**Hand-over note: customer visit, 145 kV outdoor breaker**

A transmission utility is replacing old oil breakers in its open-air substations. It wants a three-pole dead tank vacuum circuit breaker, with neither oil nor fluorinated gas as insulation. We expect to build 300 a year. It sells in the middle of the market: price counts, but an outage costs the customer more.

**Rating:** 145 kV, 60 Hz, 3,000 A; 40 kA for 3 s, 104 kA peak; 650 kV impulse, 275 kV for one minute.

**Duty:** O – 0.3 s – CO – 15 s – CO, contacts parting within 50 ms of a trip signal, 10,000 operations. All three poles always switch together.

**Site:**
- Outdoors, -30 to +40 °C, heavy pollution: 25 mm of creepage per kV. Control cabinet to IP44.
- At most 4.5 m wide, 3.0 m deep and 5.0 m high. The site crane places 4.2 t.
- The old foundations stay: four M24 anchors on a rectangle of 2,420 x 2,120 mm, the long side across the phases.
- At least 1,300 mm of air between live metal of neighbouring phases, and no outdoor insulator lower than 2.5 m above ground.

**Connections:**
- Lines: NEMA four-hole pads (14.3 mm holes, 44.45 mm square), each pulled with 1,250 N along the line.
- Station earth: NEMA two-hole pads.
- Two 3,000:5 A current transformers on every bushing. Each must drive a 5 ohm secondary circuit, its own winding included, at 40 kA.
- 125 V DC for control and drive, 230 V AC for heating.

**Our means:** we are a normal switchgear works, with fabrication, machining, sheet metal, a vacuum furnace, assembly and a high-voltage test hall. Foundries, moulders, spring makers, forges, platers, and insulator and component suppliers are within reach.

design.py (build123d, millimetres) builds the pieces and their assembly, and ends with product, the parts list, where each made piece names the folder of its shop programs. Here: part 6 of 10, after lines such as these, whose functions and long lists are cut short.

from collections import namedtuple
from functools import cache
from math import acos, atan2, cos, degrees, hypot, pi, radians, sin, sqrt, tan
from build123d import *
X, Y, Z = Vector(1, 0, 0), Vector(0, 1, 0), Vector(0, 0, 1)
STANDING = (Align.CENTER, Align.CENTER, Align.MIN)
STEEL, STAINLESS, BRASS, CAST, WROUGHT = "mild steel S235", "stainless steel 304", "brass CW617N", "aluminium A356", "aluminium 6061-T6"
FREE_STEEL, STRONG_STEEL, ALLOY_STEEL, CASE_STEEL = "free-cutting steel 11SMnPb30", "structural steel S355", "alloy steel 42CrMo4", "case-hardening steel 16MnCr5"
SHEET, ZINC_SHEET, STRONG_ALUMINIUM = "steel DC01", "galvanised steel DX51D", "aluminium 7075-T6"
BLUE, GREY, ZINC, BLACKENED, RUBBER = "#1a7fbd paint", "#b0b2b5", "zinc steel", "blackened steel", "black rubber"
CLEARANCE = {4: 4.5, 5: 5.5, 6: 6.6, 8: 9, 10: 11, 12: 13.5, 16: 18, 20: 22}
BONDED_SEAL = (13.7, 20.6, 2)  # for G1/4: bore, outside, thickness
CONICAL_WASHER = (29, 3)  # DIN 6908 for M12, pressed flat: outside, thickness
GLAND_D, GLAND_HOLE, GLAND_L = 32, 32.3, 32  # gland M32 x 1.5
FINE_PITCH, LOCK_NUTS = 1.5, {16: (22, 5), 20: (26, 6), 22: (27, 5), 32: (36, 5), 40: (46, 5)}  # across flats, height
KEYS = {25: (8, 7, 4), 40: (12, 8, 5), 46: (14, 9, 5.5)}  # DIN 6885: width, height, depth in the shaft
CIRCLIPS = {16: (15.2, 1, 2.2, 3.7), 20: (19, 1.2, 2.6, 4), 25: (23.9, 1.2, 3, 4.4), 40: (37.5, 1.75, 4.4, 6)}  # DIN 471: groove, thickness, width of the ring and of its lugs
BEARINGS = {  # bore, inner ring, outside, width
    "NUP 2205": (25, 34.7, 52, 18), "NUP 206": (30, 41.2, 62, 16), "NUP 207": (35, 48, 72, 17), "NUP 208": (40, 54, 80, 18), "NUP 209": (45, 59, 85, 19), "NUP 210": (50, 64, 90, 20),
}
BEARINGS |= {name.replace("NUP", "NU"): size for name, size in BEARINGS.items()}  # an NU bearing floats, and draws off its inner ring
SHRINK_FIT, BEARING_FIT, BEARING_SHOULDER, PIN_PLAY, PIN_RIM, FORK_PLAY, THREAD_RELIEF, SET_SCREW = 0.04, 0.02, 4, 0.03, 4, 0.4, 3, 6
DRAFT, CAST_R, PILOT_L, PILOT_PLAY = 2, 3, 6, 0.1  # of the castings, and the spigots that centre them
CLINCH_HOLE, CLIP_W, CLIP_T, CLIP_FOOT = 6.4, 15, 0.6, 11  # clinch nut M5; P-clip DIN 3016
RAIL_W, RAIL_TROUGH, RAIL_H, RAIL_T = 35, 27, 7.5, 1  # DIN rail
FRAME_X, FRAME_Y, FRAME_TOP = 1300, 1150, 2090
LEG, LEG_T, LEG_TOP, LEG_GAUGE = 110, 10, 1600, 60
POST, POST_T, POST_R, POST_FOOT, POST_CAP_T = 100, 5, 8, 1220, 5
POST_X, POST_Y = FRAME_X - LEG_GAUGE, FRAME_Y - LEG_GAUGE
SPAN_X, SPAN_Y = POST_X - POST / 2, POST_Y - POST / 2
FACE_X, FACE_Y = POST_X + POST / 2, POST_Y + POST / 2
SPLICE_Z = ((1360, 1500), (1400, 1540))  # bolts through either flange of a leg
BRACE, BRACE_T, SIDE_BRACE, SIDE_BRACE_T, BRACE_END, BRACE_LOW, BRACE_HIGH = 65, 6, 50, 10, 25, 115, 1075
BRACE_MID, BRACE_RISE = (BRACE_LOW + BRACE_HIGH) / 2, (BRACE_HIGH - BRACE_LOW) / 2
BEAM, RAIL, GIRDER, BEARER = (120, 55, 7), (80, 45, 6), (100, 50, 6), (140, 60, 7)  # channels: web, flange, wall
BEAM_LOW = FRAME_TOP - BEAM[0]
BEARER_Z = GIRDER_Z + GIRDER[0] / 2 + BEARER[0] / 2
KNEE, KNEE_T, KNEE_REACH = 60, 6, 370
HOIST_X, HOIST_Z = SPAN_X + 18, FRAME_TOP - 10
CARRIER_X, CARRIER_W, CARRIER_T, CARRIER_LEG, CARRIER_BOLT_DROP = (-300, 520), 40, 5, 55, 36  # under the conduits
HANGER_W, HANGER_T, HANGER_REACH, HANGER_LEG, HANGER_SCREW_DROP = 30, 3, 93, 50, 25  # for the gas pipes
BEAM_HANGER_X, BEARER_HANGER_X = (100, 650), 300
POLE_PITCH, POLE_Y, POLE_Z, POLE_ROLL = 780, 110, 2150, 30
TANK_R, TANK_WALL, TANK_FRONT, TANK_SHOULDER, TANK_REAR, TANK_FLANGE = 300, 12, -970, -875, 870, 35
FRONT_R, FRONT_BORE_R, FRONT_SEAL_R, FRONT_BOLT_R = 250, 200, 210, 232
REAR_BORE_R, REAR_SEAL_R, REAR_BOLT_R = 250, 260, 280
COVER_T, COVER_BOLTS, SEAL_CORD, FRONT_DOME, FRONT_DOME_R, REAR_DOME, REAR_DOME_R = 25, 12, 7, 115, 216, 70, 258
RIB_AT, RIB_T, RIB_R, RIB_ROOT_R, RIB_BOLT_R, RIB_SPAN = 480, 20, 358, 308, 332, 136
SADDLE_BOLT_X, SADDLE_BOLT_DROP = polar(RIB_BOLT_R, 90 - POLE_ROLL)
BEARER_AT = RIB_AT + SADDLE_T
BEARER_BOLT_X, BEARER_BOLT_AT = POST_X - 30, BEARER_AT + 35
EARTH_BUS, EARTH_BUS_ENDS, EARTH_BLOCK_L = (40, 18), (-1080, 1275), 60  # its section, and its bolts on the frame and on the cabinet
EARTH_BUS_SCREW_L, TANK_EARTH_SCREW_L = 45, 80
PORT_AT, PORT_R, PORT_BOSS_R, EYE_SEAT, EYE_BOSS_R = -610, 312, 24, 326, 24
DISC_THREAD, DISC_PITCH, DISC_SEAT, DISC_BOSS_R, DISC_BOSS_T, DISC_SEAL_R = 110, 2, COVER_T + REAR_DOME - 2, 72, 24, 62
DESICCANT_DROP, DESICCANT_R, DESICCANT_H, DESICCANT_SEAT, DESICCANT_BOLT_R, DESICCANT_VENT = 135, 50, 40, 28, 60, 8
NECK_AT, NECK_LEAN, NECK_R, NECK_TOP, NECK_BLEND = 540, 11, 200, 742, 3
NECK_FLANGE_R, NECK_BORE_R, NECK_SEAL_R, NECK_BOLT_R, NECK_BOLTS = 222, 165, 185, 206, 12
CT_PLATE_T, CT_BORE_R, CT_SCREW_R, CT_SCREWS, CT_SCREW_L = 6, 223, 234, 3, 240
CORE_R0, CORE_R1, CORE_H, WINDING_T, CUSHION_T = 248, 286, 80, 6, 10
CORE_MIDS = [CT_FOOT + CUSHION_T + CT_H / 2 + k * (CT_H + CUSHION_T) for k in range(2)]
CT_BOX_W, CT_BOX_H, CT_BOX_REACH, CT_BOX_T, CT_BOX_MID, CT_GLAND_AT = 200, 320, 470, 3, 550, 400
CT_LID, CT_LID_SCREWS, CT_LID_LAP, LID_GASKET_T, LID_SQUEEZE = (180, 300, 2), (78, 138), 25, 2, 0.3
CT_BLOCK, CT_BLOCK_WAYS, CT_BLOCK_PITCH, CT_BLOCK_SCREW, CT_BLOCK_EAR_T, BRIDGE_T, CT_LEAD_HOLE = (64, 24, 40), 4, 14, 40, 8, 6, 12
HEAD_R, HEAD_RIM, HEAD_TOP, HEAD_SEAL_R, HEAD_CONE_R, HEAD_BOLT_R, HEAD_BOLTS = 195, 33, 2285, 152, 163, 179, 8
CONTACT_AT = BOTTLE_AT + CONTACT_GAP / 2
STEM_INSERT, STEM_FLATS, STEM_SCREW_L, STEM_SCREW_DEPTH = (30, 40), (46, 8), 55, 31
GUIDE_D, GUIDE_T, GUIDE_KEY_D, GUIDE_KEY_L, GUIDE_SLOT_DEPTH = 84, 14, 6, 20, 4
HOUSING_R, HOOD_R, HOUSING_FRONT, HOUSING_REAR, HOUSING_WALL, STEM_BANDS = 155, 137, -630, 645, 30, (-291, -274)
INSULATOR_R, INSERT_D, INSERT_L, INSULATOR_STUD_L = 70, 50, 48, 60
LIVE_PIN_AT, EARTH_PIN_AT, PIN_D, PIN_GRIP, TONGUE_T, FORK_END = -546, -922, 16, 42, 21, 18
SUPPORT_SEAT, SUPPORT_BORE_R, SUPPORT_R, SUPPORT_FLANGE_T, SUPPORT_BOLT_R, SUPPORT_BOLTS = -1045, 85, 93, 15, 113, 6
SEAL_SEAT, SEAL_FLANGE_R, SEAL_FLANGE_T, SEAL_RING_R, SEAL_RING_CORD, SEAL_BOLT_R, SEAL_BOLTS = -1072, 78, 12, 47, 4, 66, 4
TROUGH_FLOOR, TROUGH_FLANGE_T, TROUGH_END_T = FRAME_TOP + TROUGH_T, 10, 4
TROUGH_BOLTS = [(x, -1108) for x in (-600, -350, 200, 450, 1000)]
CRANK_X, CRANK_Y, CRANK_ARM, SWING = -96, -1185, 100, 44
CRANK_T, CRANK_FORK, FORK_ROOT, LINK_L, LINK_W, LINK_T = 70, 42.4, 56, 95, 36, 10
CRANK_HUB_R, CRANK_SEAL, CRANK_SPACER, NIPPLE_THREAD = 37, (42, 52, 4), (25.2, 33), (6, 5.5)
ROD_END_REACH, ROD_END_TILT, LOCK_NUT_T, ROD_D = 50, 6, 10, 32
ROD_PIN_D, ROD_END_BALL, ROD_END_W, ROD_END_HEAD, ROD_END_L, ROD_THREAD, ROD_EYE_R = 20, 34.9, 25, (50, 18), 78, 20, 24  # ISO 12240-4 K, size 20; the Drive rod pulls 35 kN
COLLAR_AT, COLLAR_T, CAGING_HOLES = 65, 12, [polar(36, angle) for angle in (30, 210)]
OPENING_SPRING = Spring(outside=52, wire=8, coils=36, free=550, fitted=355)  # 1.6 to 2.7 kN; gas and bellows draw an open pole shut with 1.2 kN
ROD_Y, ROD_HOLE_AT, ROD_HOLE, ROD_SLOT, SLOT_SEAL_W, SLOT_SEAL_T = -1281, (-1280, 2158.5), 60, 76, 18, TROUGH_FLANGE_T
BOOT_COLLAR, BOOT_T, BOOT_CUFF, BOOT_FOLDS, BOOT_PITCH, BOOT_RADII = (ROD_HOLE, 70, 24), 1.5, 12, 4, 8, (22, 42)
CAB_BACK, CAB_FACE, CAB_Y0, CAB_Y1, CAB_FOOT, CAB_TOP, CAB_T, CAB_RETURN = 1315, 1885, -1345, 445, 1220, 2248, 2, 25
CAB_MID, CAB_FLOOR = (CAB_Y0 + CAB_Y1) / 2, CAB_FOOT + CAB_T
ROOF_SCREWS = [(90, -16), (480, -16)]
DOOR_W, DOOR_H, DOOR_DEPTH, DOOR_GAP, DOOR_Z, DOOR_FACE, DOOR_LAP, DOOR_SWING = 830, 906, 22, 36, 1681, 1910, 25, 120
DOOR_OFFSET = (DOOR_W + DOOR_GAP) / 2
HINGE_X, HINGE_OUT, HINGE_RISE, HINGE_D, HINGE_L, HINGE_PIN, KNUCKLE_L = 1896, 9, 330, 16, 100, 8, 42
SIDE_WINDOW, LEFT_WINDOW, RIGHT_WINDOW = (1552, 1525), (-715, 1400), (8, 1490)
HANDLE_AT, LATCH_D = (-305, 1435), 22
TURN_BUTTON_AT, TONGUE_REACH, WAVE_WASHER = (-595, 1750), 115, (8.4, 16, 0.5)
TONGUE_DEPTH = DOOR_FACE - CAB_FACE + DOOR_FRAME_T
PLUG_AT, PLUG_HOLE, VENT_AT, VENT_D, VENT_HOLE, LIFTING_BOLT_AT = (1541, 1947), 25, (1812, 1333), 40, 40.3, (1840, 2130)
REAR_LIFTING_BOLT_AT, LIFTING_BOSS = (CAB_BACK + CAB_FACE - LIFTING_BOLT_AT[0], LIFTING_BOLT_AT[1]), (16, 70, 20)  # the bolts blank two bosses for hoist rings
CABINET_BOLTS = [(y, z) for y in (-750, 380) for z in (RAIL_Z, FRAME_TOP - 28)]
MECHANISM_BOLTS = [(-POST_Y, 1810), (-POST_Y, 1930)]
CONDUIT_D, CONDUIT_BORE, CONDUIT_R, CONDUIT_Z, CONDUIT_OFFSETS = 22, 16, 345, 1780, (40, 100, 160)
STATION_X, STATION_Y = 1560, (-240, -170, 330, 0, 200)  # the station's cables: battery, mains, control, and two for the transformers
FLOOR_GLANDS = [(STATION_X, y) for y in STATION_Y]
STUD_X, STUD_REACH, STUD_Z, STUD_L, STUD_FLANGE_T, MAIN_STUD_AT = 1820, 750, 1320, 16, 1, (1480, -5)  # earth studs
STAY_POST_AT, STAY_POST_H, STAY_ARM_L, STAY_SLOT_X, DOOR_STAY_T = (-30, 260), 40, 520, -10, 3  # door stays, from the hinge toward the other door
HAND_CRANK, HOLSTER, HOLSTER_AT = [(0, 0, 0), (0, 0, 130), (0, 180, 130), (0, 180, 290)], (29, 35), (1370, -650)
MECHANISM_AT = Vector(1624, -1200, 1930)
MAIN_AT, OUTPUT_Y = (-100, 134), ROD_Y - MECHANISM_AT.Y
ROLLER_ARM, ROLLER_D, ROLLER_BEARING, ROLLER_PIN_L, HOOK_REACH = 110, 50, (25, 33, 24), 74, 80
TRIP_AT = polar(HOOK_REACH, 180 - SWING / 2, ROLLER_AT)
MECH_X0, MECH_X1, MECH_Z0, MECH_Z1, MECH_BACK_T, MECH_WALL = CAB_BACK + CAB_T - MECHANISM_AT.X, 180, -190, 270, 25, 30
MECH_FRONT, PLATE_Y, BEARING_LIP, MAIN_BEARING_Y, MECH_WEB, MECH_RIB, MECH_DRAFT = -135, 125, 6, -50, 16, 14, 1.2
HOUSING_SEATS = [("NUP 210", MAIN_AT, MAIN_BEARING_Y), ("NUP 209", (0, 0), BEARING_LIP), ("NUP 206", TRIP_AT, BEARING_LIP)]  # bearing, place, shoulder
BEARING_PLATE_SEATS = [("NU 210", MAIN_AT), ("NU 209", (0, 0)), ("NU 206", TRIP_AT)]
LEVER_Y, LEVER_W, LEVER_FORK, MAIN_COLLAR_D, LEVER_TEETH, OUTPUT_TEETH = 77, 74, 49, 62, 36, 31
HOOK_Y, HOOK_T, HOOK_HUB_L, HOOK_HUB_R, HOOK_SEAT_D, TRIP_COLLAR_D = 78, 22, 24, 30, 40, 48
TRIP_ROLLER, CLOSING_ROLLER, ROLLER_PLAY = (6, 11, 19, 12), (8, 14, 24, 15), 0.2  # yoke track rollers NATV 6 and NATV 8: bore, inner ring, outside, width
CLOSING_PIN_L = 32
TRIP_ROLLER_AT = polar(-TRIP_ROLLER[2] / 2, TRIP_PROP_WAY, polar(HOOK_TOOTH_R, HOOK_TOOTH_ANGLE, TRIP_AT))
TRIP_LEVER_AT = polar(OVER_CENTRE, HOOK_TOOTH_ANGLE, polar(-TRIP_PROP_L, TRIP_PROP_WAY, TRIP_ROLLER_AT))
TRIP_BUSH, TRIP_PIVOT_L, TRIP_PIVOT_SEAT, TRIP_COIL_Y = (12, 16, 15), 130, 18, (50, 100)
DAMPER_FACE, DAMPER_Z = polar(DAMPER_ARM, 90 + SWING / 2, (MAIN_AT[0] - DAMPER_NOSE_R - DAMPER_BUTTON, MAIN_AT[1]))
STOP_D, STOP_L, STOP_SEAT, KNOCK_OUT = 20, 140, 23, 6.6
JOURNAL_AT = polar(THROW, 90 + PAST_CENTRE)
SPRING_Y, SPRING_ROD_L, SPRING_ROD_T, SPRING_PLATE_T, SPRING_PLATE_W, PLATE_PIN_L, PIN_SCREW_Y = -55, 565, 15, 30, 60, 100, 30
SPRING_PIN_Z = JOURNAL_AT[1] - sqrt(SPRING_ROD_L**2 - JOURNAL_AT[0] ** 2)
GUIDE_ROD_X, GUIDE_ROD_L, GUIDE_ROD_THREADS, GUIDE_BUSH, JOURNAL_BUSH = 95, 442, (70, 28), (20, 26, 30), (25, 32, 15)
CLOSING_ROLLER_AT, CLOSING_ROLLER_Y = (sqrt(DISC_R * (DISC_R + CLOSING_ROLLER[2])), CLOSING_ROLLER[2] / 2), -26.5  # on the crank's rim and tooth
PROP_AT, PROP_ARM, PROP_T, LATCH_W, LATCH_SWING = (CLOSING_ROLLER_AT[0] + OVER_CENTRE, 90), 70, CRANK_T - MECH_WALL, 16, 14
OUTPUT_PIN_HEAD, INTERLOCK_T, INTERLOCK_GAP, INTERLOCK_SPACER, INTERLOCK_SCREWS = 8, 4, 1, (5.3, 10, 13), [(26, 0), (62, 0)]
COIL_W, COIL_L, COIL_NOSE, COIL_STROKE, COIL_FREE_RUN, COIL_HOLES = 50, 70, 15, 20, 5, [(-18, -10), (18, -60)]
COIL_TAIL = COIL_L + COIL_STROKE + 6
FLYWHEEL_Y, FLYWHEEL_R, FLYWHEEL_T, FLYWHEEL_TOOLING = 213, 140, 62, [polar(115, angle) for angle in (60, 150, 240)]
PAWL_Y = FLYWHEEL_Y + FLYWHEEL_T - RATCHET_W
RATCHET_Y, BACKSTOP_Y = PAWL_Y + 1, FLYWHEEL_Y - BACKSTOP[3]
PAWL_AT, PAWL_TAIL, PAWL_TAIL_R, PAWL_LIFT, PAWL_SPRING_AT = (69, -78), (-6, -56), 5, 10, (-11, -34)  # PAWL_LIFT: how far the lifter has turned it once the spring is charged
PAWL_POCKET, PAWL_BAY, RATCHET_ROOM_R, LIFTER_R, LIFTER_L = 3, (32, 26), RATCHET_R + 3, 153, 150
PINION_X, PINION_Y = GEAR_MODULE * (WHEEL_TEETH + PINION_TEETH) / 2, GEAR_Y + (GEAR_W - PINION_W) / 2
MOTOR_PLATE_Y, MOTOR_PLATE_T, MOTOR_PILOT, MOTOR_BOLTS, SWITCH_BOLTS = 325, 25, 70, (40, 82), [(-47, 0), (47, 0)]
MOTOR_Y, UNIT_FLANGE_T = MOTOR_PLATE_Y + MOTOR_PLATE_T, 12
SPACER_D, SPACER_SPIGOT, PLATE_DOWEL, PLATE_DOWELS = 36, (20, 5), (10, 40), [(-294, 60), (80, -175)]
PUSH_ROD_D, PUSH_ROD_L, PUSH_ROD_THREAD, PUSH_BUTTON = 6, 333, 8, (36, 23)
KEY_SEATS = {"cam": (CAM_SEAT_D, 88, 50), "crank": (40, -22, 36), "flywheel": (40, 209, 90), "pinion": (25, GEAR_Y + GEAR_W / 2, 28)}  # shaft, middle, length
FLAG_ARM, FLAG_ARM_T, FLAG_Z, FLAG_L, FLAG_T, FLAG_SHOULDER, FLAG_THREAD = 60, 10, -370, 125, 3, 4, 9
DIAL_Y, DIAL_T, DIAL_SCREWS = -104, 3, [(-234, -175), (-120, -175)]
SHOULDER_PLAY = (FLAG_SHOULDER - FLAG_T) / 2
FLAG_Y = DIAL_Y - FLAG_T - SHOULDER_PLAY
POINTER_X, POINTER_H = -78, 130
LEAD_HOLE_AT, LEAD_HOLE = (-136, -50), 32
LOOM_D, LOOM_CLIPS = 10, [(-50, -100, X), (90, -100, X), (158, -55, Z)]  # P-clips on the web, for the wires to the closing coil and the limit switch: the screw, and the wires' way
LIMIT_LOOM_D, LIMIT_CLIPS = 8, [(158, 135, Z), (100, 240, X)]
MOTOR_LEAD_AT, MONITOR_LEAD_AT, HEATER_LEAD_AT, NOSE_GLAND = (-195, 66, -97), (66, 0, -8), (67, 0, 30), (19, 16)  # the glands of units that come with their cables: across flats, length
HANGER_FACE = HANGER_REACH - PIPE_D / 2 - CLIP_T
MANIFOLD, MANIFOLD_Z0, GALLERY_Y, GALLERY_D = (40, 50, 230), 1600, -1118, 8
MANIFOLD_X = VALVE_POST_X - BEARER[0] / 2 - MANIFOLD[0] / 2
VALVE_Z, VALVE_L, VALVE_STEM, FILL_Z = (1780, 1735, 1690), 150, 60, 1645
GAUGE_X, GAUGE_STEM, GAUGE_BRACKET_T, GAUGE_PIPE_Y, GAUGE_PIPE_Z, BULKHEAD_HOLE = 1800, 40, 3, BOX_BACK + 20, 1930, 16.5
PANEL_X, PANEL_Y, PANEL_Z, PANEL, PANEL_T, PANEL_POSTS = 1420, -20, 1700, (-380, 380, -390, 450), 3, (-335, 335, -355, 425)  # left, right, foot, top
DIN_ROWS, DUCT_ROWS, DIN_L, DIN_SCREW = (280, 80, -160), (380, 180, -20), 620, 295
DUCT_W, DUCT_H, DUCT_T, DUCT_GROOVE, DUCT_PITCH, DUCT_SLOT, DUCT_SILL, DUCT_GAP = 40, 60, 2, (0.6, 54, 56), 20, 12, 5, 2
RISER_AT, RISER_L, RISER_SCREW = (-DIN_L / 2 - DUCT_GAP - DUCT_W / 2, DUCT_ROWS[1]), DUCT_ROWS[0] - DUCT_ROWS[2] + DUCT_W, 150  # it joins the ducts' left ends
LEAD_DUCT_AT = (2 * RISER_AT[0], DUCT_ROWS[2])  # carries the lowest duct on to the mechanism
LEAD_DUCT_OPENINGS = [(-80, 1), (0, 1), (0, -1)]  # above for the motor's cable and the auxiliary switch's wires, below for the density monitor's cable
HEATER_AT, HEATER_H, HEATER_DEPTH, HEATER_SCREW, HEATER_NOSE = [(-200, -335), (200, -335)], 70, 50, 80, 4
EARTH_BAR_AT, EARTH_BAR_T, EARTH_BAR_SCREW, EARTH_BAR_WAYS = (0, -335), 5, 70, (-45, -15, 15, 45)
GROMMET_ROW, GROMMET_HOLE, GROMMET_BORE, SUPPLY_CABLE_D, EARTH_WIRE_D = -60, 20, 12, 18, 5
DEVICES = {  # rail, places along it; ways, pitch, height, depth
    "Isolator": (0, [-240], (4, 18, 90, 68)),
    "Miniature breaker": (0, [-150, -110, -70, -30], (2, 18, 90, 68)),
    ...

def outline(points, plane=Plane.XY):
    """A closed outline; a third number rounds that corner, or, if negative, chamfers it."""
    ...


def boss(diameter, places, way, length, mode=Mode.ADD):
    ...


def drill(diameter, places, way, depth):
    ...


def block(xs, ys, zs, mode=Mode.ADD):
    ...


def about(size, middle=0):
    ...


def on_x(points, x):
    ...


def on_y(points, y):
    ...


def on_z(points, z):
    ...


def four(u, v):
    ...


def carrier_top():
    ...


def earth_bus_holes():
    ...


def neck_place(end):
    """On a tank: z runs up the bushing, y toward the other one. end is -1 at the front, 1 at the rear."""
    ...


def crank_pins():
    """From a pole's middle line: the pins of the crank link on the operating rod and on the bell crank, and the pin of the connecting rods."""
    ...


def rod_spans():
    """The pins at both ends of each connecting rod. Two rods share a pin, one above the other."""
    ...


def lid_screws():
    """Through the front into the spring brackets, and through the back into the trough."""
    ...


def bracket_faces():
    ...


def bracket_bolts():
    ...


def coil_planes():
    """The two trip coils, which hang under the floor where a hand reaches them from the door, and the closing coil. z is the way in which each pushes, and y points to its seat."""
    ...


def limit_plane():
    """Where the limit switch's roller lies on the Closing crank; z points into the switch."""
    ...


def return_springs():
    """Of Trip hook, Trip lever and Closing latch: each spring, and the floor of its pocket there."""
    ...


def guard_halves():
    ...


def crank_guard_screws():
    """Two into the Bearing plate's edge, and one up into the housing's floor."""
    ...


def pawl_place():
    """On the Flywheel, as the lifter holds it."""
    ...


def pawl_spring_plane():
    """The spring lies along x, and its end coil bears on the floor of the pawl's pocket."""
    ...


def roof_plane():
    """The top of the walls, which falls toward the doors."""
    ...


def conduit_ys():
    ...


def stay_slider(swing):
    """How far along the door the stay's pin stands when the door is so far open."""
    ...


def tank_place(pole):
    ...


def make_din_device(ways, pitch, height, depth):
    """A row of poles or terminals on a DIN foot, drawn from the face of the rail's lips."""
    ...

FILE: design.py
def make_duct(length=DIN_L, screw=DIN_SCREW, openings=()):
    """openings: the places along it, and the sides, at which fingers are broken out for another duct or a cable."""
    depth, *heights = DUCT_GROOVE
    with BuildPart() as duct:
        block(about(length), about(DUCT_W), (0, DUCT_H))
        block(about(length), about(DUCT_W - 2 * DUCT_T), (DUCT_T, DUCT_H), Mode.SUBTRACT)
        with Locations((0, 0, DUCT_SILL)), GridLocations(DUCT_PITCH, 0, 2 * ((length - DUCT_PITCH) // (2 * DUCT_PITCH)) + 1, 1):
            Box(DUCT_SLOT, DUCT_W, DUCT_H, align=STANDING, mode=Mode.SUBTRACT)
        for x, side in openings:
            block(about(DUCT_W, x), (0, side * DUCT_W), (DUCT_SILL, DUCT_H), Mode.SUBTRACT)
        for y in about(DUCT_W):
            block(about(length), about(2 * depth, y), heights, Mode.SUBTRACT)
        drill(CLEARANCE[5], [(x, 0, 0) for x in about(2 * screw)], Z, DUCT_T)
    return duct.part


def make_lead_duct():
    return make_duct(openings=LEAD_DUCT_OPENINGS)


def make_riser_duct():
    return make_duct(RISER_L, RISER_SCREW, [*[(row - RISER_AT[1], -1) for row in DUCT_ROWS], (LEAD_DUCT_AT[1] - RISER_AT[1], 1)])


def make_duct_cover(length=DIN_L):
    (depth, low, high), half = DUCT_GROOVE, DUCT_W / 2
    lip = [(half, DUCT_H), (half, high), (half - depth, high), (half, low), (half + 1.2, low), (half + 1.2, DUCT_H + 1.5)]
    with BuildPart() as cover:
        extrude(outline(lip + [(-y, z) for y, z in lip[::-1]], Plane.YZ), length / 2, both=True)
    return cover.part


def make_riser_cover():
    return make_duct_cover(RISER_L)


def make_heater():
    with BuildPart() as heater:
        block(about(2 * HEATER_SCREW + 20), about(HEATER_H), (0, 3))
        with GridLocations(13, 0, 11, 1):
            Box(4, HEATER_H, HEATER_DEPTH, align=STANDING)
        boss(14, [HEATER_LEAD_AT], X, HEATER_NOSE)
        drill(CLEARANCE[5], [(x, 0, 0) for x in about(2 * HEATER_SCREW)], Z, 3)
    return heater.part


# Places


def at(point, way=Z, across=None):
    return Plane(point, x_dir=across, z_dir=way).location


def fix(points, way):
    return [at(point, way) for point in points]


def each(frames, places):
    return [frame * place for frame in frames for place in places]


def levels(*heights):
    return [Pos(0, 0, z) for z in heights]


def along(*ys):
    return [Pos(0, y, 0) for y in ys]


def stations(way, *ys):
    return [at((0, y, 0), way, X) for y in ys]


def behind(heads, grip):
    """Where the nuts or circlips go."""
    return each(heads, [at((0, 0, -grip), -Z)])


def seated(place, cord=SEAL_CORD):
    """An O-ring, in the groove that lies above the place."""
    return [place * Pos(0, 0, 0.4 * cord)]


def keyed(seat):
    diameter, middle, _ = KEY_SEATS[seat]
    return Pos(0, middle, diameter / 2 - KEYS[diameter][2])


def way_of(place):
    return Plane(place).z_dir


def copies(part, *places):
    """With two lists: at each of the second's places in each of the first's frames."""
    return [place * part for place in (each(*places) if len(places) > 1 else places[0])]


POLES, ENDS = {"left": -1, "middle": 0, "right": 1}, (-1, 1)
both_ways = [Rot(0, 0, 0), Rot(0, 0, 180)]

# Frame
legs = [Pos(corner) * Rot(0, 0, 90 * k) for k, corner in enumerate(four(FRAME_X, FRAME_Y))]
posts = each(legs, [Pos(LEG_GAUGE, LEG_GAUGE)])
splice_bolts = each(legs, fix([(LEG_GAUGE, 0, z) for z in SPLICE_Z[0]], -Y) + fix([(0, LEG_GAUGE, z) for z in SPLICE_Z[1]], -X))
mechanism_bolts = fix(on_x(MECHANISM_BOLTS, SPAN_X), -X)
post_sleeves = behind(splice_bolts, LEG_T) + behind(mechanism_bolts, 0)
knees = [at((u * (SPAN_X - KNEE_REACH / 2), v * FACE_Y, BEAM_LOW - KNEE_REACH / 2), (-v, 0, u * v), (-u, 0, -1)) for u, v in four(1, 1)]
hoist_lugs = [Pos(x, y + POST / 2, HOIST_Z) for x, y in four(HOIST_X, POST_Y)]
bearers = each([Pos(0, POLE_Y, BEARER_Z)], each(both_ways[::-1], along(BEARER_AT)))
bearer_bolts = each(bearers[1:], fix([(x, BEARER_BOLT_AT - BEARER_AT, BEARER[2] - BEARER[0] / 2) for x in about(2 * BEARER_BOLT_X)], Z))
carriers = [Pos(x, POLE_Y, carrier_top()) for x in CARRIER_X]
carrier_bolts = each(carriers, each(both_ways, [at((0, BEARER_AT + BEARER[2], -CARRIER_BOLT_DROP), Y)]))
conduit_clips = [Pos(x, y + CONDUIT_D / 2 + CLIP_FOOT, carrier_top()) for k, x in enumerate(CARRIER_X) for y in conduit_ys()[: 2 * k + 2]]
hangers = [*[Pos(x, GAUGE_PIPE_Y - HANGER_REACH, BEAM_LOW) for x in BEAM_HANGER_X], bearers[0] * Pos(-BEARER_HANGER_X, -PORT_AT - BEARER_AT - HANGER_REACH, -BEARER[0] / 2)]
pipe_clips = [hanger * at((0, HANGER_FACE, -HANGER_SCREW_DROP), Y, across) for hanger, across in zip(hangers, (-X, -X, X))]
conduit_clip_bolts, pipe_clip_bolts = (each(clips, levels(2 * CLIP_T)) for clips in (conduit_clips, pipe_clips))

Bracing = namedtuple("Bracing", "braces spacers bolts nuts cross_bolts cross_nuts")


def bracing(turned, depth, reach, thickness):
    """On two opposite faces: one brace inside the legs and one outside, with a spacer where they cross."""
    faces = each(both_ways, [Rot(0, 0, turned) * Pos(0, -depth, BRACE_MID)])
    rise = Rot(0, -degrees(atan2(BRACE_RISE, reach)), 0)
    bolts = each(faces, fix([(x, -thickness * (x * z < 0), z) for x, z in four(reach, BRACE_RISE)], -Y))
    cross_bolts = each(faces, stations(-Y, -thickness))
    return Bracing(each(faces, [Pos(0, LEG_T, 0) * rise, both_ways[1] * rise]), each(faces, stations(Y, 0)), bolts, behind(bolts, LEG_T + thickness),
                   cross_bolts, behind(cross_bolts, LEG_T + 2 * thickness))


end_bracing, side_bracing = bracing(0, FRAME_Y, POST_X, BRACE_T), bracing(90, FRAME_X, POST_Y, SIDE_BRACE_T)

# Poles. Tank and interrupter roll; crank housing, support and rods stay upright.
tanks = [tank_place(pole) for pole in POLES.values()]
poles = [Pos(tank.position) for tank in tanks]
saddles = [pole * end for end in each(both_ways[::-1], along(RIB_AT)) for pole in poles]
rib_bolts = each(saddles, fix([(x, -RIB_T, -SADDLE_BOLT_DROP) for x in about(2 * SADDLE_BOLT_X)], -Y))
earth_bus = Pos(0, POLE_Y - RIB_AT + RIB_T, POLE_Z - RIB_BOLT_R)
*tank_earth_screws, frame_earth_screw, cabinet_earth_screw = each([earth_bus * Pos(0, EARTH_BUS[1], 0)], fix(earth_bus_holes(), Y))
desiccant_cups = each(tanks, [at((0, TANK_REAR + DESICCANT_SEAT, -DESICCANT_DROP), -Y, X)])
post_insulators = each(tanks, stations(Y, HOUSING_REAR))
contacts = each(tanks, stations(-Y, CONTACT_AT) + stations(Y, CONTACT_AT))
support_flanges = each(poles, each([Rot(0, -15, 0)], stations(Y, SUPPORT_SEAT) + stations(-Y, HOUSING_FRONT)))
support_shields = each(support_flanges[1::2], levels(SUPPORT_FLANGE_T))
tank_ports = each(tanks, [at((0, PORT_AT, -PORT_R), -Z)])

# Current transformers and bushings
necks = each(tanks, [neck_place(end) for end in ENDS])
ct_cores = levels(*[middle - CORE_H / 2 for middle in CORE_MIDS])
ct_boxes = each(necks, levels(CT_BOX_MID))
ct_lids = each(ct_boxes, along(CT_BOX_REACH + LID_GASKET_T - LID_SQUEEZE))
ct_blocks = each(ct_boxes, along(CT_GLAND_AT - CT_BLOCK[1] / 2))
ct_glands = each(ct_boxes, [at((0, CT_GLAND_AT, -CT_BOX_H / 2), -Z)])
throat_shields = each(necks, levels(NECK_TOP - PILOT_L))

# Mechanism
mechanism = Pos(MECHANISM_AT)
main_shaft, flag = (mechanism * Pos(x, 0, z) * Rot(0, SWING / 2, 0) for x, z in (MAIN_AT, (MAIN_AT[0], FLAG_Z)))
roller = main_shaft * Pos(0, LEVER_Y, -ROLLER_ARM)
trip_shaft, trip_lever, closing_latch, journal, motor = (mechanism * Pos(x, 0, z) for x, z in (TRIP_AT, TRIP_LEVER_AT, PROP_AT, JOURNAL_AT, (PINION_X, 0)))
trip_roller = mechanism * Pos(*on_y([TRIP_ROLLER_AT], HOOK_Y + (HOOK_T - TRIP_ROLLER[3]) / 2))
closing_roller = mechanism * Pos(*on_y([CLOSING_ROLLER_AT], CLOSING_ROLLER_Y - CLOSING_ROLLER[3] / 2))
interlock_arm = closing_latch * Pos(0, -PROP_T - INTERLOCK_SPACER[2], 0)
spring_plate = mechanism * Pos(0, SPRING_Y, SPRING_PIN_Z)
spring_rod = journal * at((0, SPRING_Y, 0), (JOURNAL_AT[0], 0, JOURNAL_AT[1] - SPRING_PIN_Z), Y) * Rot(0, 0, -90)
guide_rods = [mechanism * Pos(x, SPRING_Y, MECH_Z0) for x in about(2 * GUIDE_ROD_X)]
coils = [mechanism * plane.location for plane in coil_planes()]
coil_screws = each(coils, fix(on_y(COIL_HOLES, -COIL_W / 2), -Y))
hook_spring, trip_spring, latch_spring = (mechanism * plane.location for _, plane in return_springs())
gear_guards = each([mechanism * Pos(0, MOTOR_PLATE_Y, 0)], guard_halves())
crank_guard_fixings = each([mechanism], fix(crank_guard_screws()[0], X) + fix(crank_guard_screws()[1], -Z))
push_rods = behind(coils[1:], COIL_TAIL - PUSH_ROD_THREAD)
pawl, pawl_spring = mechanism * pawl_place() * Pos(0, PAWL_Y, 0), mechanism * pawl_spring_plane().location
backstop = mechanism * Pos(0, BACKSTOP_Y, 0)
auxiliary_switch = mechanism * Pos(MAIN_AT[0], MOTOR_Y, MAIN_AT[1])
limit_switch = mechanism * limit_plane().location
charge_pointer = spring_plate * Pos(POINTER_X, -SPRING_PLATE_W / 2, 0)
flag_screws = [flag * at((0, DIAL_Y, 0), -Y), *each([main_shaft, flag], [at((-FLAG_ARM, FLAG_Y, 0), -Y)])]
lead_bush = mechanism * Pos(*LEAD_HOLE_AT, MECH_Z0)
loom_clips, limit_clips = ([mechanism * at((x, 0, z), -Y, way) for x, z, way in clips] for clips in (LOOM_CLIPS, LIMIT_CLIPS))
damper = mechanism * at((DAMPER_FACE, LEVER_Y, DAMPER_Z), X)


def in_mechanism(points, y, way=Y):
    return each([mechanism], fix(on_y(points, y), way))


main_bearing, cam_bearing, trip_bearing = (in_mechanism([centre], shoulder) for _, centre, shoulder in HOUSING_SEATS)
rear_main_bearing, rear_cam_bearing, rear_trip_bearing = (in_mechanism([centre], PLATE_Y) for _, centre in BEARING_PLATE_SEATS)
pilot_bearing, wheel_bearing = (in_mechanism([(0, 0)], y) for y in (RATCHET_Y, MOTOR_PLATE_Y))
needle_cages = each([roller], along(-ROLLER_BEARING[2], 0))
pawl_pin = in_mechanism([PAWL_AT], FLYWHEEL_Y + FLYWHEEL_T)

# Linkage
crank_shafts, tongue_pins, link_pins, arm_pins = ([Pos(x + pole * POLE_PITCH, y, POLE_Z) for pole in POLES.values()] for x, y in ((CRANK_X, CRANK_Y), *crank_pins()))
bell_cranks = each(crank_shafts, [Rot(0, 0, SWING / 2)])
grease_nipples = each(bell_cranks, [at(X * -CRANK_HUB_R, -X)])
crank_links = [at(start.position, Z, end.position - start.position) for start, end in zip(link_pins, tongue_pins)]
output_ball = main_shaft * at((0, OUTPUT_Y, CRANK_ARM), Y)
output_pin, rod_pins = output_ball * Pos(0, 0, PIN_GRIP / 2), each(arm_pins, levels(CRANK_T / 2))
short_pins = each([*each(poles, fix([Y * LIVE_PIN_AT], X)), *each(poles, fix([Y * EARTH_PIN_AT], X)), *tongue_pins], levels(PIN_GRIP / 2))
long_pins = each(link_pins, levels(CRANK_T / 2)) + in_mechanism([PROP_AT], -PROP_T, -Y)
rod_balls = [*[Pos(pin) for span in rod_spans() for pin in span][:-1], output_ball]
rod_ways = [(end - start).normalized() * side for start, end in rod_spans() for side in (1, -1)]
rod_ends = [at(ball.position, way.cross(way_of(ball)).cross(way), way) for ball, way in zip(rod_balls, rod_ways)]
rod_faces = each(rod_ends, [at(X * ROD_END_REACH, X)])
spring_collars = [at(end.position + way * (COLLAR_AT / way.X), X, Y) for end, way in zip(rod_ends[::2], rod_ways[::2])]
spring_middles = [end.position + way * ((COLLAR_AT + COLLAR_T + OPENING_SPRING.fitted / 2) / way.X) for end, way in zip(rod_ends[::2], rod_ways[::2])]
opening_springs = [at(middle - X * OPENING_SPRING.fitted / 2, X, Y) for middle in spring_middles]
spring_brackets = [Pos(face, ROD_Y, TROUGH_FLOOR) for face in bracket_faces()]
spring_bracket_bolts, trough_bolts = fix(on_z(bracket_bolts(), FRAME_TOP), -Z), fix(on_z(TROUGH_BOLTS, TROUGH_FLOOR), Z)
linkage_lid_screws = fix(lid_screws()[0], -Y) + fix(lid_screws()[1], Y)
boot_collar = at((CAB_BACK, *ROD_HOLE_AT), -X)
rod_boot = boot_collar * Pos(0, 0, BOOT_COLLAR[2] - BOOT_CUFF)

# Cabinet
doors = [Pos(DOOR_FACE, y, DOOR_Z) for y in about(2 * DOOR_OFFSET, CAB_MID)]
hinge_lines = [at((HINGE_X, CAB_MID + side * (DOOR_OFFSET + DOOR_W / 2 + HINGE_OUT), DOOR_Z), Z * -side, X) for side in ENDS]
hinges = each(hinge_lines, levels(*about(2 * HINGE_RISE)))
door_rims = each(doors, [at((CAB_FACE - DOOR_FACE, 0, 0), X, Y)])
door_handle, button_post = at((DOOR_FACE, *HANDLE_AT), X, Y), at((DOOR_FACE - CAB_T, *TURN_BUTTON_AT), -X, Y)
turn_button = button_post * Pos(0, 0, TONGUE_DEPTH - CAB_T)
wave_washers = each([turn_button], levels(-WAVE_WASHER[2], DOOR_STAY_T))
holster = Pos(*HOLSTER_AT, CAB_FLOOR)
blanking_plug, vent, lifting_bolt, side_window = (at(point, -Y, X) for point in on_y([PLUG_AT, VENT_AT, LIFTING_BOLT_AT, SIDE_WINDOW], CAB_Y0))
lifting_bolts = [lifting_bolt, *fix(on_y([REAR_LIFTING_BOLT_AT], CAB_Y1), Y)]
windows = each([at(point, X, Y) for point in on_x([LEFT_WINDOW, RIGHT_WINDOW], DOOR_FACE)] + [side_window], levels(-CAB_T / 2))
roof_screws = each([roof_plane().location], fix(on_y(ROOF_SCREWS, CAB_Y0 - CAB_MID - CAB_T), -Y) + fix(on_y(ROOF_SCREWS, CAB_Y1 - CAB_MID + CAB_T), Y))
cabinet_bolts = fix(on_x(CABINET_BOLTS, CAB_BACK + CAB_T), X)

conduit_glands, cable_glands = fix([(CAB_BACK, y, CONDUIT_Z) for y in conduit_ys()], -X), fix(on_z(FLOOR_GLANDS, CAB_FOOT), -Z)
earth_studs = [*fix([(DOOR_FACE - CAB_T, y, STUD_Z) for y in about(2 * STUD_REACH, CAB_MID)], -X),
               *[at((STUD_X, y, CAB_FLOOR), Z, -X) for y in about(2 * STUD_REACH, CAB_MID)], Pos(*MAIN_STUD_AT, CAB_FLOOR)]


def stay_points(x, reach):
    """For both doors, level with the tops of the posts."""
    return [Vector(HINGE_X + x, hinge.position.Y - side * reach, CAB_FLOOR + STAY_POST_H) for side, hinge in zip(ENDS, hinge_lines)]


stay_pivots = fix(stay_points(*STAY_POST_AT), Z)
stay_arms = [at(pivot.position + Z * SHOULDER_PLAY, Z, pin - pivot.position) for pivot, pin in zip(stay_pivots, stay_points(STAY_SLOT_X, stay_slider(0)))]
stay_pins = each(stay_arms, [Pos(STAY_ARM_L, 0, DOOR_STAY_T)])
stay_rails = [Pos(middle + Z * (DOOR_STAY_T + 2 * SHOULDER_PLAY)) for middle in stay_points(STAY_SLOT_X, (stay_slider(0) + stay_slider(DOOR_SWING)) / 2)]

# Controls
panel = at((PANEL_X, PANEL_Y, PANEL_Z), X, Y)
ducts = each([panel], [*along(*DUCT_ROWS), Pos(LEAD_DUCT_AT)])
riser = panel * Pos(RISER_AT) * Rot(0, 0, 90)
heaters = [panel * Pos(point) * turned for point, turned in zip(HEATER_AT, both_ways)]
station_rail = at((STATION_X - SUPPLY_CABLE_D / 2, 0, CAB_FLOOR), X, Y)
duct_end = ducts[-1] * Pos(-DIN_SCREW, 0, 0)
earth_screws = [panel * Pos(EARTH_BAR_AT) * at((x, 0, EARTH_BAR_T), Z, -Y) for x in EARTH_BAR_WAYS]
ring_lugs = each(earth_studs, levels(STUD_FLANGE_T)) + earth_screws


def devices(name):
    rail, places, size = DEVICES[name]
    return copies(make_din_device(*size), [panel * Pos(x, DIN_ROWS[rail], RAIL_H) for x in places])


# Gas system
*valve_ports, filling_port = (at((MANIFOLD_X - MANIFOLD[0] / 2, GALLERY_Y, z), -X, Z) for z in (*VALVE_Z, FILL_Z))
union_ports = [*tank_ports, Pos(MANIFOLD_X, GALLERY_Y, MANIFOLD_Z0 + MANIFOLD[2])]
valves, unions, filling_couplings = (each(ports, levels(BONDED_SEAL[2])) for ports in (valve_ports, union_ports, [filling_port]))
valve_handles = each(valves, levels(VALVE_STEM))
bulkhead, density_monitor = at((CAB_BACK, LEFT_WINDOW[0], GAUGE_PIPE_Z), -X), at((GAUGE_X, *LEFT_WINDOW), -X, Y)


# Parts list


def made(material, finish, *names, **more):
    return {name: {"folder": name.lower().replace(" ", "_"), "material": material, "finish": finish, **more} for name in names}


def standard(size, *names, **more):
    return {name: {"bought": size, **more} for name in names}


def bought(sold_as, material, finish, *names, **more):
    return standard(sold_as, *names, material=material, finish=finish, **more)


def thread(male, diameter, pitch, start, end, way=Z, offset=(0, 0, 0)):
    return [{"male": male, "d": diameter, "pitch": pitch, "from": way * start + offset, "to": way * end + offset}]


def o_ring(name, radius, cord=SEAL_CORD):
    return standard(f"ORING {2 * radius - cord}x{cord}", name, material="rubber EPDM")


def hard_pin(name, size, length):
    return bought(f"hardened and ground dowel pin ISO 8734 A {size} x {length}", "bearing steel 100Cr6", "steel", name)


def hard_shaft(name, size, length):
    return bought(f"hardened and ground precision shaft {size} h5 x {length}", "bearing steel 100Cr6", "steel", name)


def track_roller(name, size):
    bore, _, outside, width = size
    return bought(f"sealed yoke track roller bearing NATV {bore} PP, {bore} x {outside} x {width}", "bearing steel 100Cr6", "steel", name, f"{name} inner")


def washer_screw(name, length):
    return bought(f"socket screw M12 x {length} with captive conical washer, DIN 6900-5", "steel C45", ZINC, name, threads=thread(True, 12, 1.75, 0, CONICAL_WASHER[1] - length))


def roller_bearing(name, size):
    bore, _, outside, width = BEARINGS[size]
    return bought(f"cylindrical roller bearing {size}, {bore} x {outside} x {width}", "bearing steel 100Cr6", "steel", f"{name} bearing inner", f"{name} bearing outer")


def circlips(size, *names):
    return bought(f"circlip DIN 471 {size} x {CIRCLIPS[size][1]}", "spring steel", BLACKENED, *names, flexible=True)


def lock_nuts(size, *names):
    return bought(f"lock nut M{size} x {FINE_PITCH}", BRASS, "nickel", *names, threads=thread(False, size, FINE_PITCH, 0, LOCK_NUTS[size][1]))


def made_pieces():
    return {
        **made(STEEL, ZINC, "Leg", "Foot", "Post", "Mechanism post", "Post sleeve", "Post cap", "Front beam", "Rear beam", "Rail", "Cabinet rail", "Tie", "Cabinet tie", "Girder", "Knee", "Stay",
               "Valve post", "End brace", "Side brace", "Brace spacer", "Bearer", "Saddle", "Conduit carrier", "Conduit post", "Pipe hanger", "Linkage trough", "Trough flange", "High spring bracket",
               "Low spring bracket", "Trough end", "Thrust bar", "Hoist lug", "Plate spacer", "Hand crank", "Crank socket"),
        **made(STRONG_STEEL, ZINC, "Crank link", "Pole rod", "Drive rod", "Spring collar", "Spring plate", "Spring rod", "Interlock arm"),
        **made(FREE_STEEL, ZINC, "Crank spacer", "Pin spacer", "Rod spacer", "Trip spacer", "Push rod"),
        **made("stainless steel 303", "stainless steel", "Crank washer"),
        **made(ZINC_SHEET, ZINC, "Linkage lid", "Control panel", "Dial", "Flag link", "Gear guard", "Crank guard", "Stay arm", "Turn button"),
        **made(SHEET, BLUE, "Cabinet shell", "Cabinet floor", "Cabinet roof", "Door frame", "Left door", "Right door", "Gauge bracket", "Stay rail", "Spring guard", "Station rail"),
        **made(STEEL, BLUE, "Cabinet pad", "Panel post", "Duct post", "Stay post", "Button post", "Mullion", "Rim rail", "Rim stile", "Crank holster", "Lifting boss", "Boot collar", "Lead rail", "Switch rail", "Coil rail"),
        **made(SHEET, "#c0281e paint", "Position flag"),
        **made(SHEET, "#e8c020 paint", "Charge pointer"),
        **made(ALLOY_STEEL, BLACKENED, "Spring cage", "Cage cap", "Cage tail", "Spring plunger", "Crank shaft", "Long pin", "Short pin", "Main shaft", "Main lever", "Output lever", "Cam shaft",
               "Trip shaft", "Charging wheel", "Charging pawl", "Guide rod", "Rod pin", "Output pin", "Pawl pin", "Closing latch"),
        **made("steel C45", BLACKENED, "Flywheel"),
        **made(CASE_STEEL, "steel", "Cam", "Closing crank", "Crank journal", "Pinion", "Trip hook"),
        **made("bearing steel 100Cr6", "steel", "Roller"),
        **made("spring steel", BLACKENED, "Closing spring", "Opening spring", "Contact spring", "Latch spring", "Hook spring", "Trip spring"),
        **made("stainless steel 304L", "stainless steel", "Earth pad", "Fixed end plate", "Moving end plate", "End shield", "Centre shield", "Shield ring", "Bellows shield", "Operating rod",
               "Seal piston", "Earth block", "Contact support", "Stem insert"),
        **made("nickel alloy 625", "stainless steel", "Interrupter bellows"),
        **made(CAST, BLUE, "Tank", "Crank housing", "Rear cover"),
        **made(CAST, f"{GREY} paint", "Base flange", "Top flange"),
        **made(CAST, "aluminium", "Terminal", "Fixed housing", "Moving housing", "Support flange", "Mechanism housing"),
        **made(WROUGHT, "aluminium", "Crossbar", "Insulator insert", "Bearing plate", "Motor plate", "Seal flange", "Rod shield"),
        **made(STRONG_ALUMINIUM, "aluminium", "Rod fitting", "Bell crank", "Trip lever"),
        **made("aluminium 6101-T6", "aluminium", "Conductor", "Conductor plug", "Earth bus"),
        **made("aluminium 5052-H32", "aluminium", "CT plate", "CT clamp ring", "CT bridge"),
        **made("aluminium 5052-H32", "polished aluminium", "CT box", "CT box side", "CT box lid"),
        **made("aluminium 3003-H14", "polished aluminium", "CT cover"),
        **made("aluminium 3003-H14", "aluminium", "Throat shield", "Support shield", "Desiccant cup"),
        **made("copper OFHC", "copper", "Fixed stem", "Moving stem", "Field coil"),
        **made("copper-chromium contact", "copper", "Contact"),
        **made("copper ETP", "copper", "Earth bar"),
        **made("bronze CuSn12", "bronze", "Insulator pin"),
        **made("copper", "copper", "Left pipe", "Middle pipe", "Right pipe", "Cabinet pipe", "Gauge pipe"),
        **made("copper winding", "copper", "CT winding"),
        **made("grain-oriented electrical steel", "steel", "CT core"),
        **made("brass C360", "brass", "Manifold"),
        **made("ceramic Al2O3", "white plastic", "Ceramic"),
        **made("filament-wound GRP", "#a9b078 plastic", "Insulator tube", "Support tube"),
        **made("pultruded GRP", "#a9b078 plastic", "Insulating rod"),
        **made("cast epoxy", "#7a3524 plastic", "Post insulator"),
        **made("PEEK", "#c9b99b plastic", "Stem guide"),
        **made("acetal (POM)", "black plastic", "Push button"),
        **made("silicone HTV", f"{GREY} plastic", "Sheds"),
        **made("rubber EPDM", RUBBER, "CT cushion", "CT lid gasket"),
        **made("foam", RUBBER, "Nose seal"),
    }


def standard_parts():
    return {
        **standard("ISO4017 M16x150", "Mechanism bolt"),
        **standard("ISO4017 M16x130", "Splice bolt"),
        **standard("ISO4017 M16x50", "Cross bolt", "Rib bolt", "Cover bolt"),
        **standard("ISO4017 M16x40", "Brace bolt"),
        **standard("ISO4017 M16x20", "Lifting bolt"),
        **standard("ISO4017 M12x50", "Cabinet bolt"),
        **standard("ISO4017 M12x35", "Thrust bolt"),
        **standard("ISO4017 M12x30", "Bearer bolt", "Housing bolt"),
        **standard("ISO4017 M10x35", "Terminal bolt"),
        **standard("ISO4017 M10x30", "Trough bolt"),
        **standard("ISO4017 M10x20", "Bracket bolt"),
        **standard("ISO4017 M8x25", "Carrier bolt"),
        **standard("ISO4017 M8x20", "Panel bolt"),
        **standard("ISO4017 M6x16", "Conduit clip bolt", "Pipe clip bolt"),
        **standard("ISO4762 M12x220", "Spacer screw"),
        **standard("ISO4762 M12x55", "Plate screw"),
        **standard("ISO4762 M12x45", "Front screw", "Neck screw", "Crossbar screw", finish=ZINC),
        **washer_screw("Stem screw", STEM_SCREW_L), **washer_screw("Earth bus screw", EARTH_BUS_SCREW_L), **washer_screw("Tank earth screw", TANK_EARTH_SCREW_L),
        **standard("ISO4762 M10x35", "Shield screw"),
        **standard("ISO4762 M10x30", "Support screw"),
        **standard("ISO4762 M8x50", "Manifold screw", finish=ZINC),
        **standard("ISO4762 M8x40", "Bottle screw"),
        **standard("ISO4762 M8x30", "Motor screw", "Switch screw"),
        **standard("ISO4762 M8x25", "Seal screw"),
        **standard("ISO4762 M5x60", "Coil screw"),
        **standard("ISO4762 M5x30", "Interlock screw"),
        **standard("ISO4762 M5x16", "Block screw"),
        **standard("ISO4762 M5x12", "Cup screw", "Throat screw"),
        **standard("ISO4762 M4x25", "Limit screw"),
        **standard("ISO7380 M6x16", "Dial screw", "Pointer screw", "Crank guard screw"),
        **standard("ISO7380 M6x12", "Roof bolt", "Earth screw", finish=ZINC),
        **standard("ISO7380 M5x10", "CT lid screw", "Lid screw", "Guard screw", "Panel screw", "Duct screw", finish=ZINC),
        **standard(f"ISO4026 M{SET_SCREW}x{SET_SCREW}", "Set screw"),
        **standard("ISO4032 M16", "Splice nut", "Brace nut", "Cross nut", "Rib nut", "Guide nut"),
        **standard("ISO4032 M12", "Bearer nut", "Cabinet nut", "Tank earth nut"),
        **standard("ISO4032 M10", "Trough nut"),
        **standard("ISO4032 M8", "Carrier nut"),
        **standard("ISO4032 M6", "Conduit clip nut", "Pipe clip nut", "Roof nut", "Earth nut", "Flag nut", "Stay nut"),
        **standard(f"ISO4035 M{ROD_THREAD}x{FINE_PITCH}", "Rod nut"),
        **standard("DIN137 M8", "Wave washer"),
        **bought("toothed lock washer DIN 6798 A 6.4", "spring steel", ZINC, "Toothed washer"),
        **standard("CLINCH M5", "Clinch nut"),
        **standard(f"ROD M20x{INSULATOR_STUD_L}", "Insulator stud"),
        **bought(f"long socket head screw M8 x {CT_SCREW_L}, class 8.8", "steel C45", ZINC, "CT screw", threads=thread(True, 8, 1.25, 40 - CT_SCREW_L, -CT_SCREW_L)),
        **hard_pin("Closing stop", STOP_D, STOP_L), **hard_pin("Trip roller pin", TRIP_ROLLER[0], HOOK_T), **hard_pin("Closing roller pin", CLOSING_ROLLER[0], CLOSING_PIN_L),
        **hard_pin("Pawl lifter", STOP_D, LIFTER_L), **hard_pin("Plate pin", PIN_D, PLATE_PIN_L),
        **hard_shaft("Roller pin", ROLLER_BEARING[0], ROLLER_PIN_L), **hard_shaft("Trip pivot", TRIP_BUSH[0], TRIP_PIVOT_L),
        **standard("ISO2338 {}x{}".format(*PLATE_DOWEL), "Plate dowel"),
        **bought("bonded seal G1/4, stainless with an EPDM lip", STAINLESS, "stainless steel", "Bonded seal"),
        **standard(f"ISO2338 {GUIDE_KEY_D}x{GUIDE_KEY_L}", "Guide key"),
        **roller_bearing("Crank", "NUP 2205"), **roller_bearing("Main", "NUP 210"), **roller_bearing("Cam", "NUP 209"), **roller_bearing("Trip", "NUP 206"),
        **roller_bearing("Rear main", "NU 210"), **roller_bearing("Rear cam", "NU 209"), **roller_bearing("Rear trip", "NU 206"),
        **roller_bearing("Pilot", "NUP 207"), **roller_bearing("Wheel", "NUP 208"), **track_roller("Trip roller", TRIP_ROLLER), **track_roller("Closing roller", CLOSING_ROLLER),
        **o_ring("Front O-ring", FRONT_SEAL_R), **o_ring("Rear O-ring", REAR_SEAL_R), **o_ring("Neck O-ring", NECK_SEAL_R), **o_ring("Head O-ring", HEAD_SEAL_R),
        **o_ring("Seal O-ring", SEAL_RING_R, SEAL_RING_CORD), **o_ring("Disc O-ring", DISC_SEAL_R, SEAL_RING_CORD),
        **circlips(PIN_D, "Short pin circlip", "Long pin circlip", "Pawl pin circlip"), **circlips(ROD_PIN_D, "Rod pin circlip", "Output pin circlip"),
        **circlips(25, "Crank circlip", "Journal circlip", "Pinion circlip"), **circlips(40, "Output circlip", "Trip circlip"),
        **lock_nuts(16, "Bulkhead nut"), **lock_nuts(20, "Monitor nut"), **lock_nuts(LATCH_D, "Latch nut"), **lock_nuts(GLAND_D, "CT gland nut", "Gland nut"), **lock_nuts(VENT_D, "Vent nut"),
        **{f"{seat.capitalize()} key": {"bought": f"parallel key DIN 6885 A {KEYS[shaft][0]} x {KEYS[shaft][1]} x {length}", "material": "steel C45", "finish": "steel"}
           for seat, (shaft, _, length) in KEY_SEATS.items()},
    }
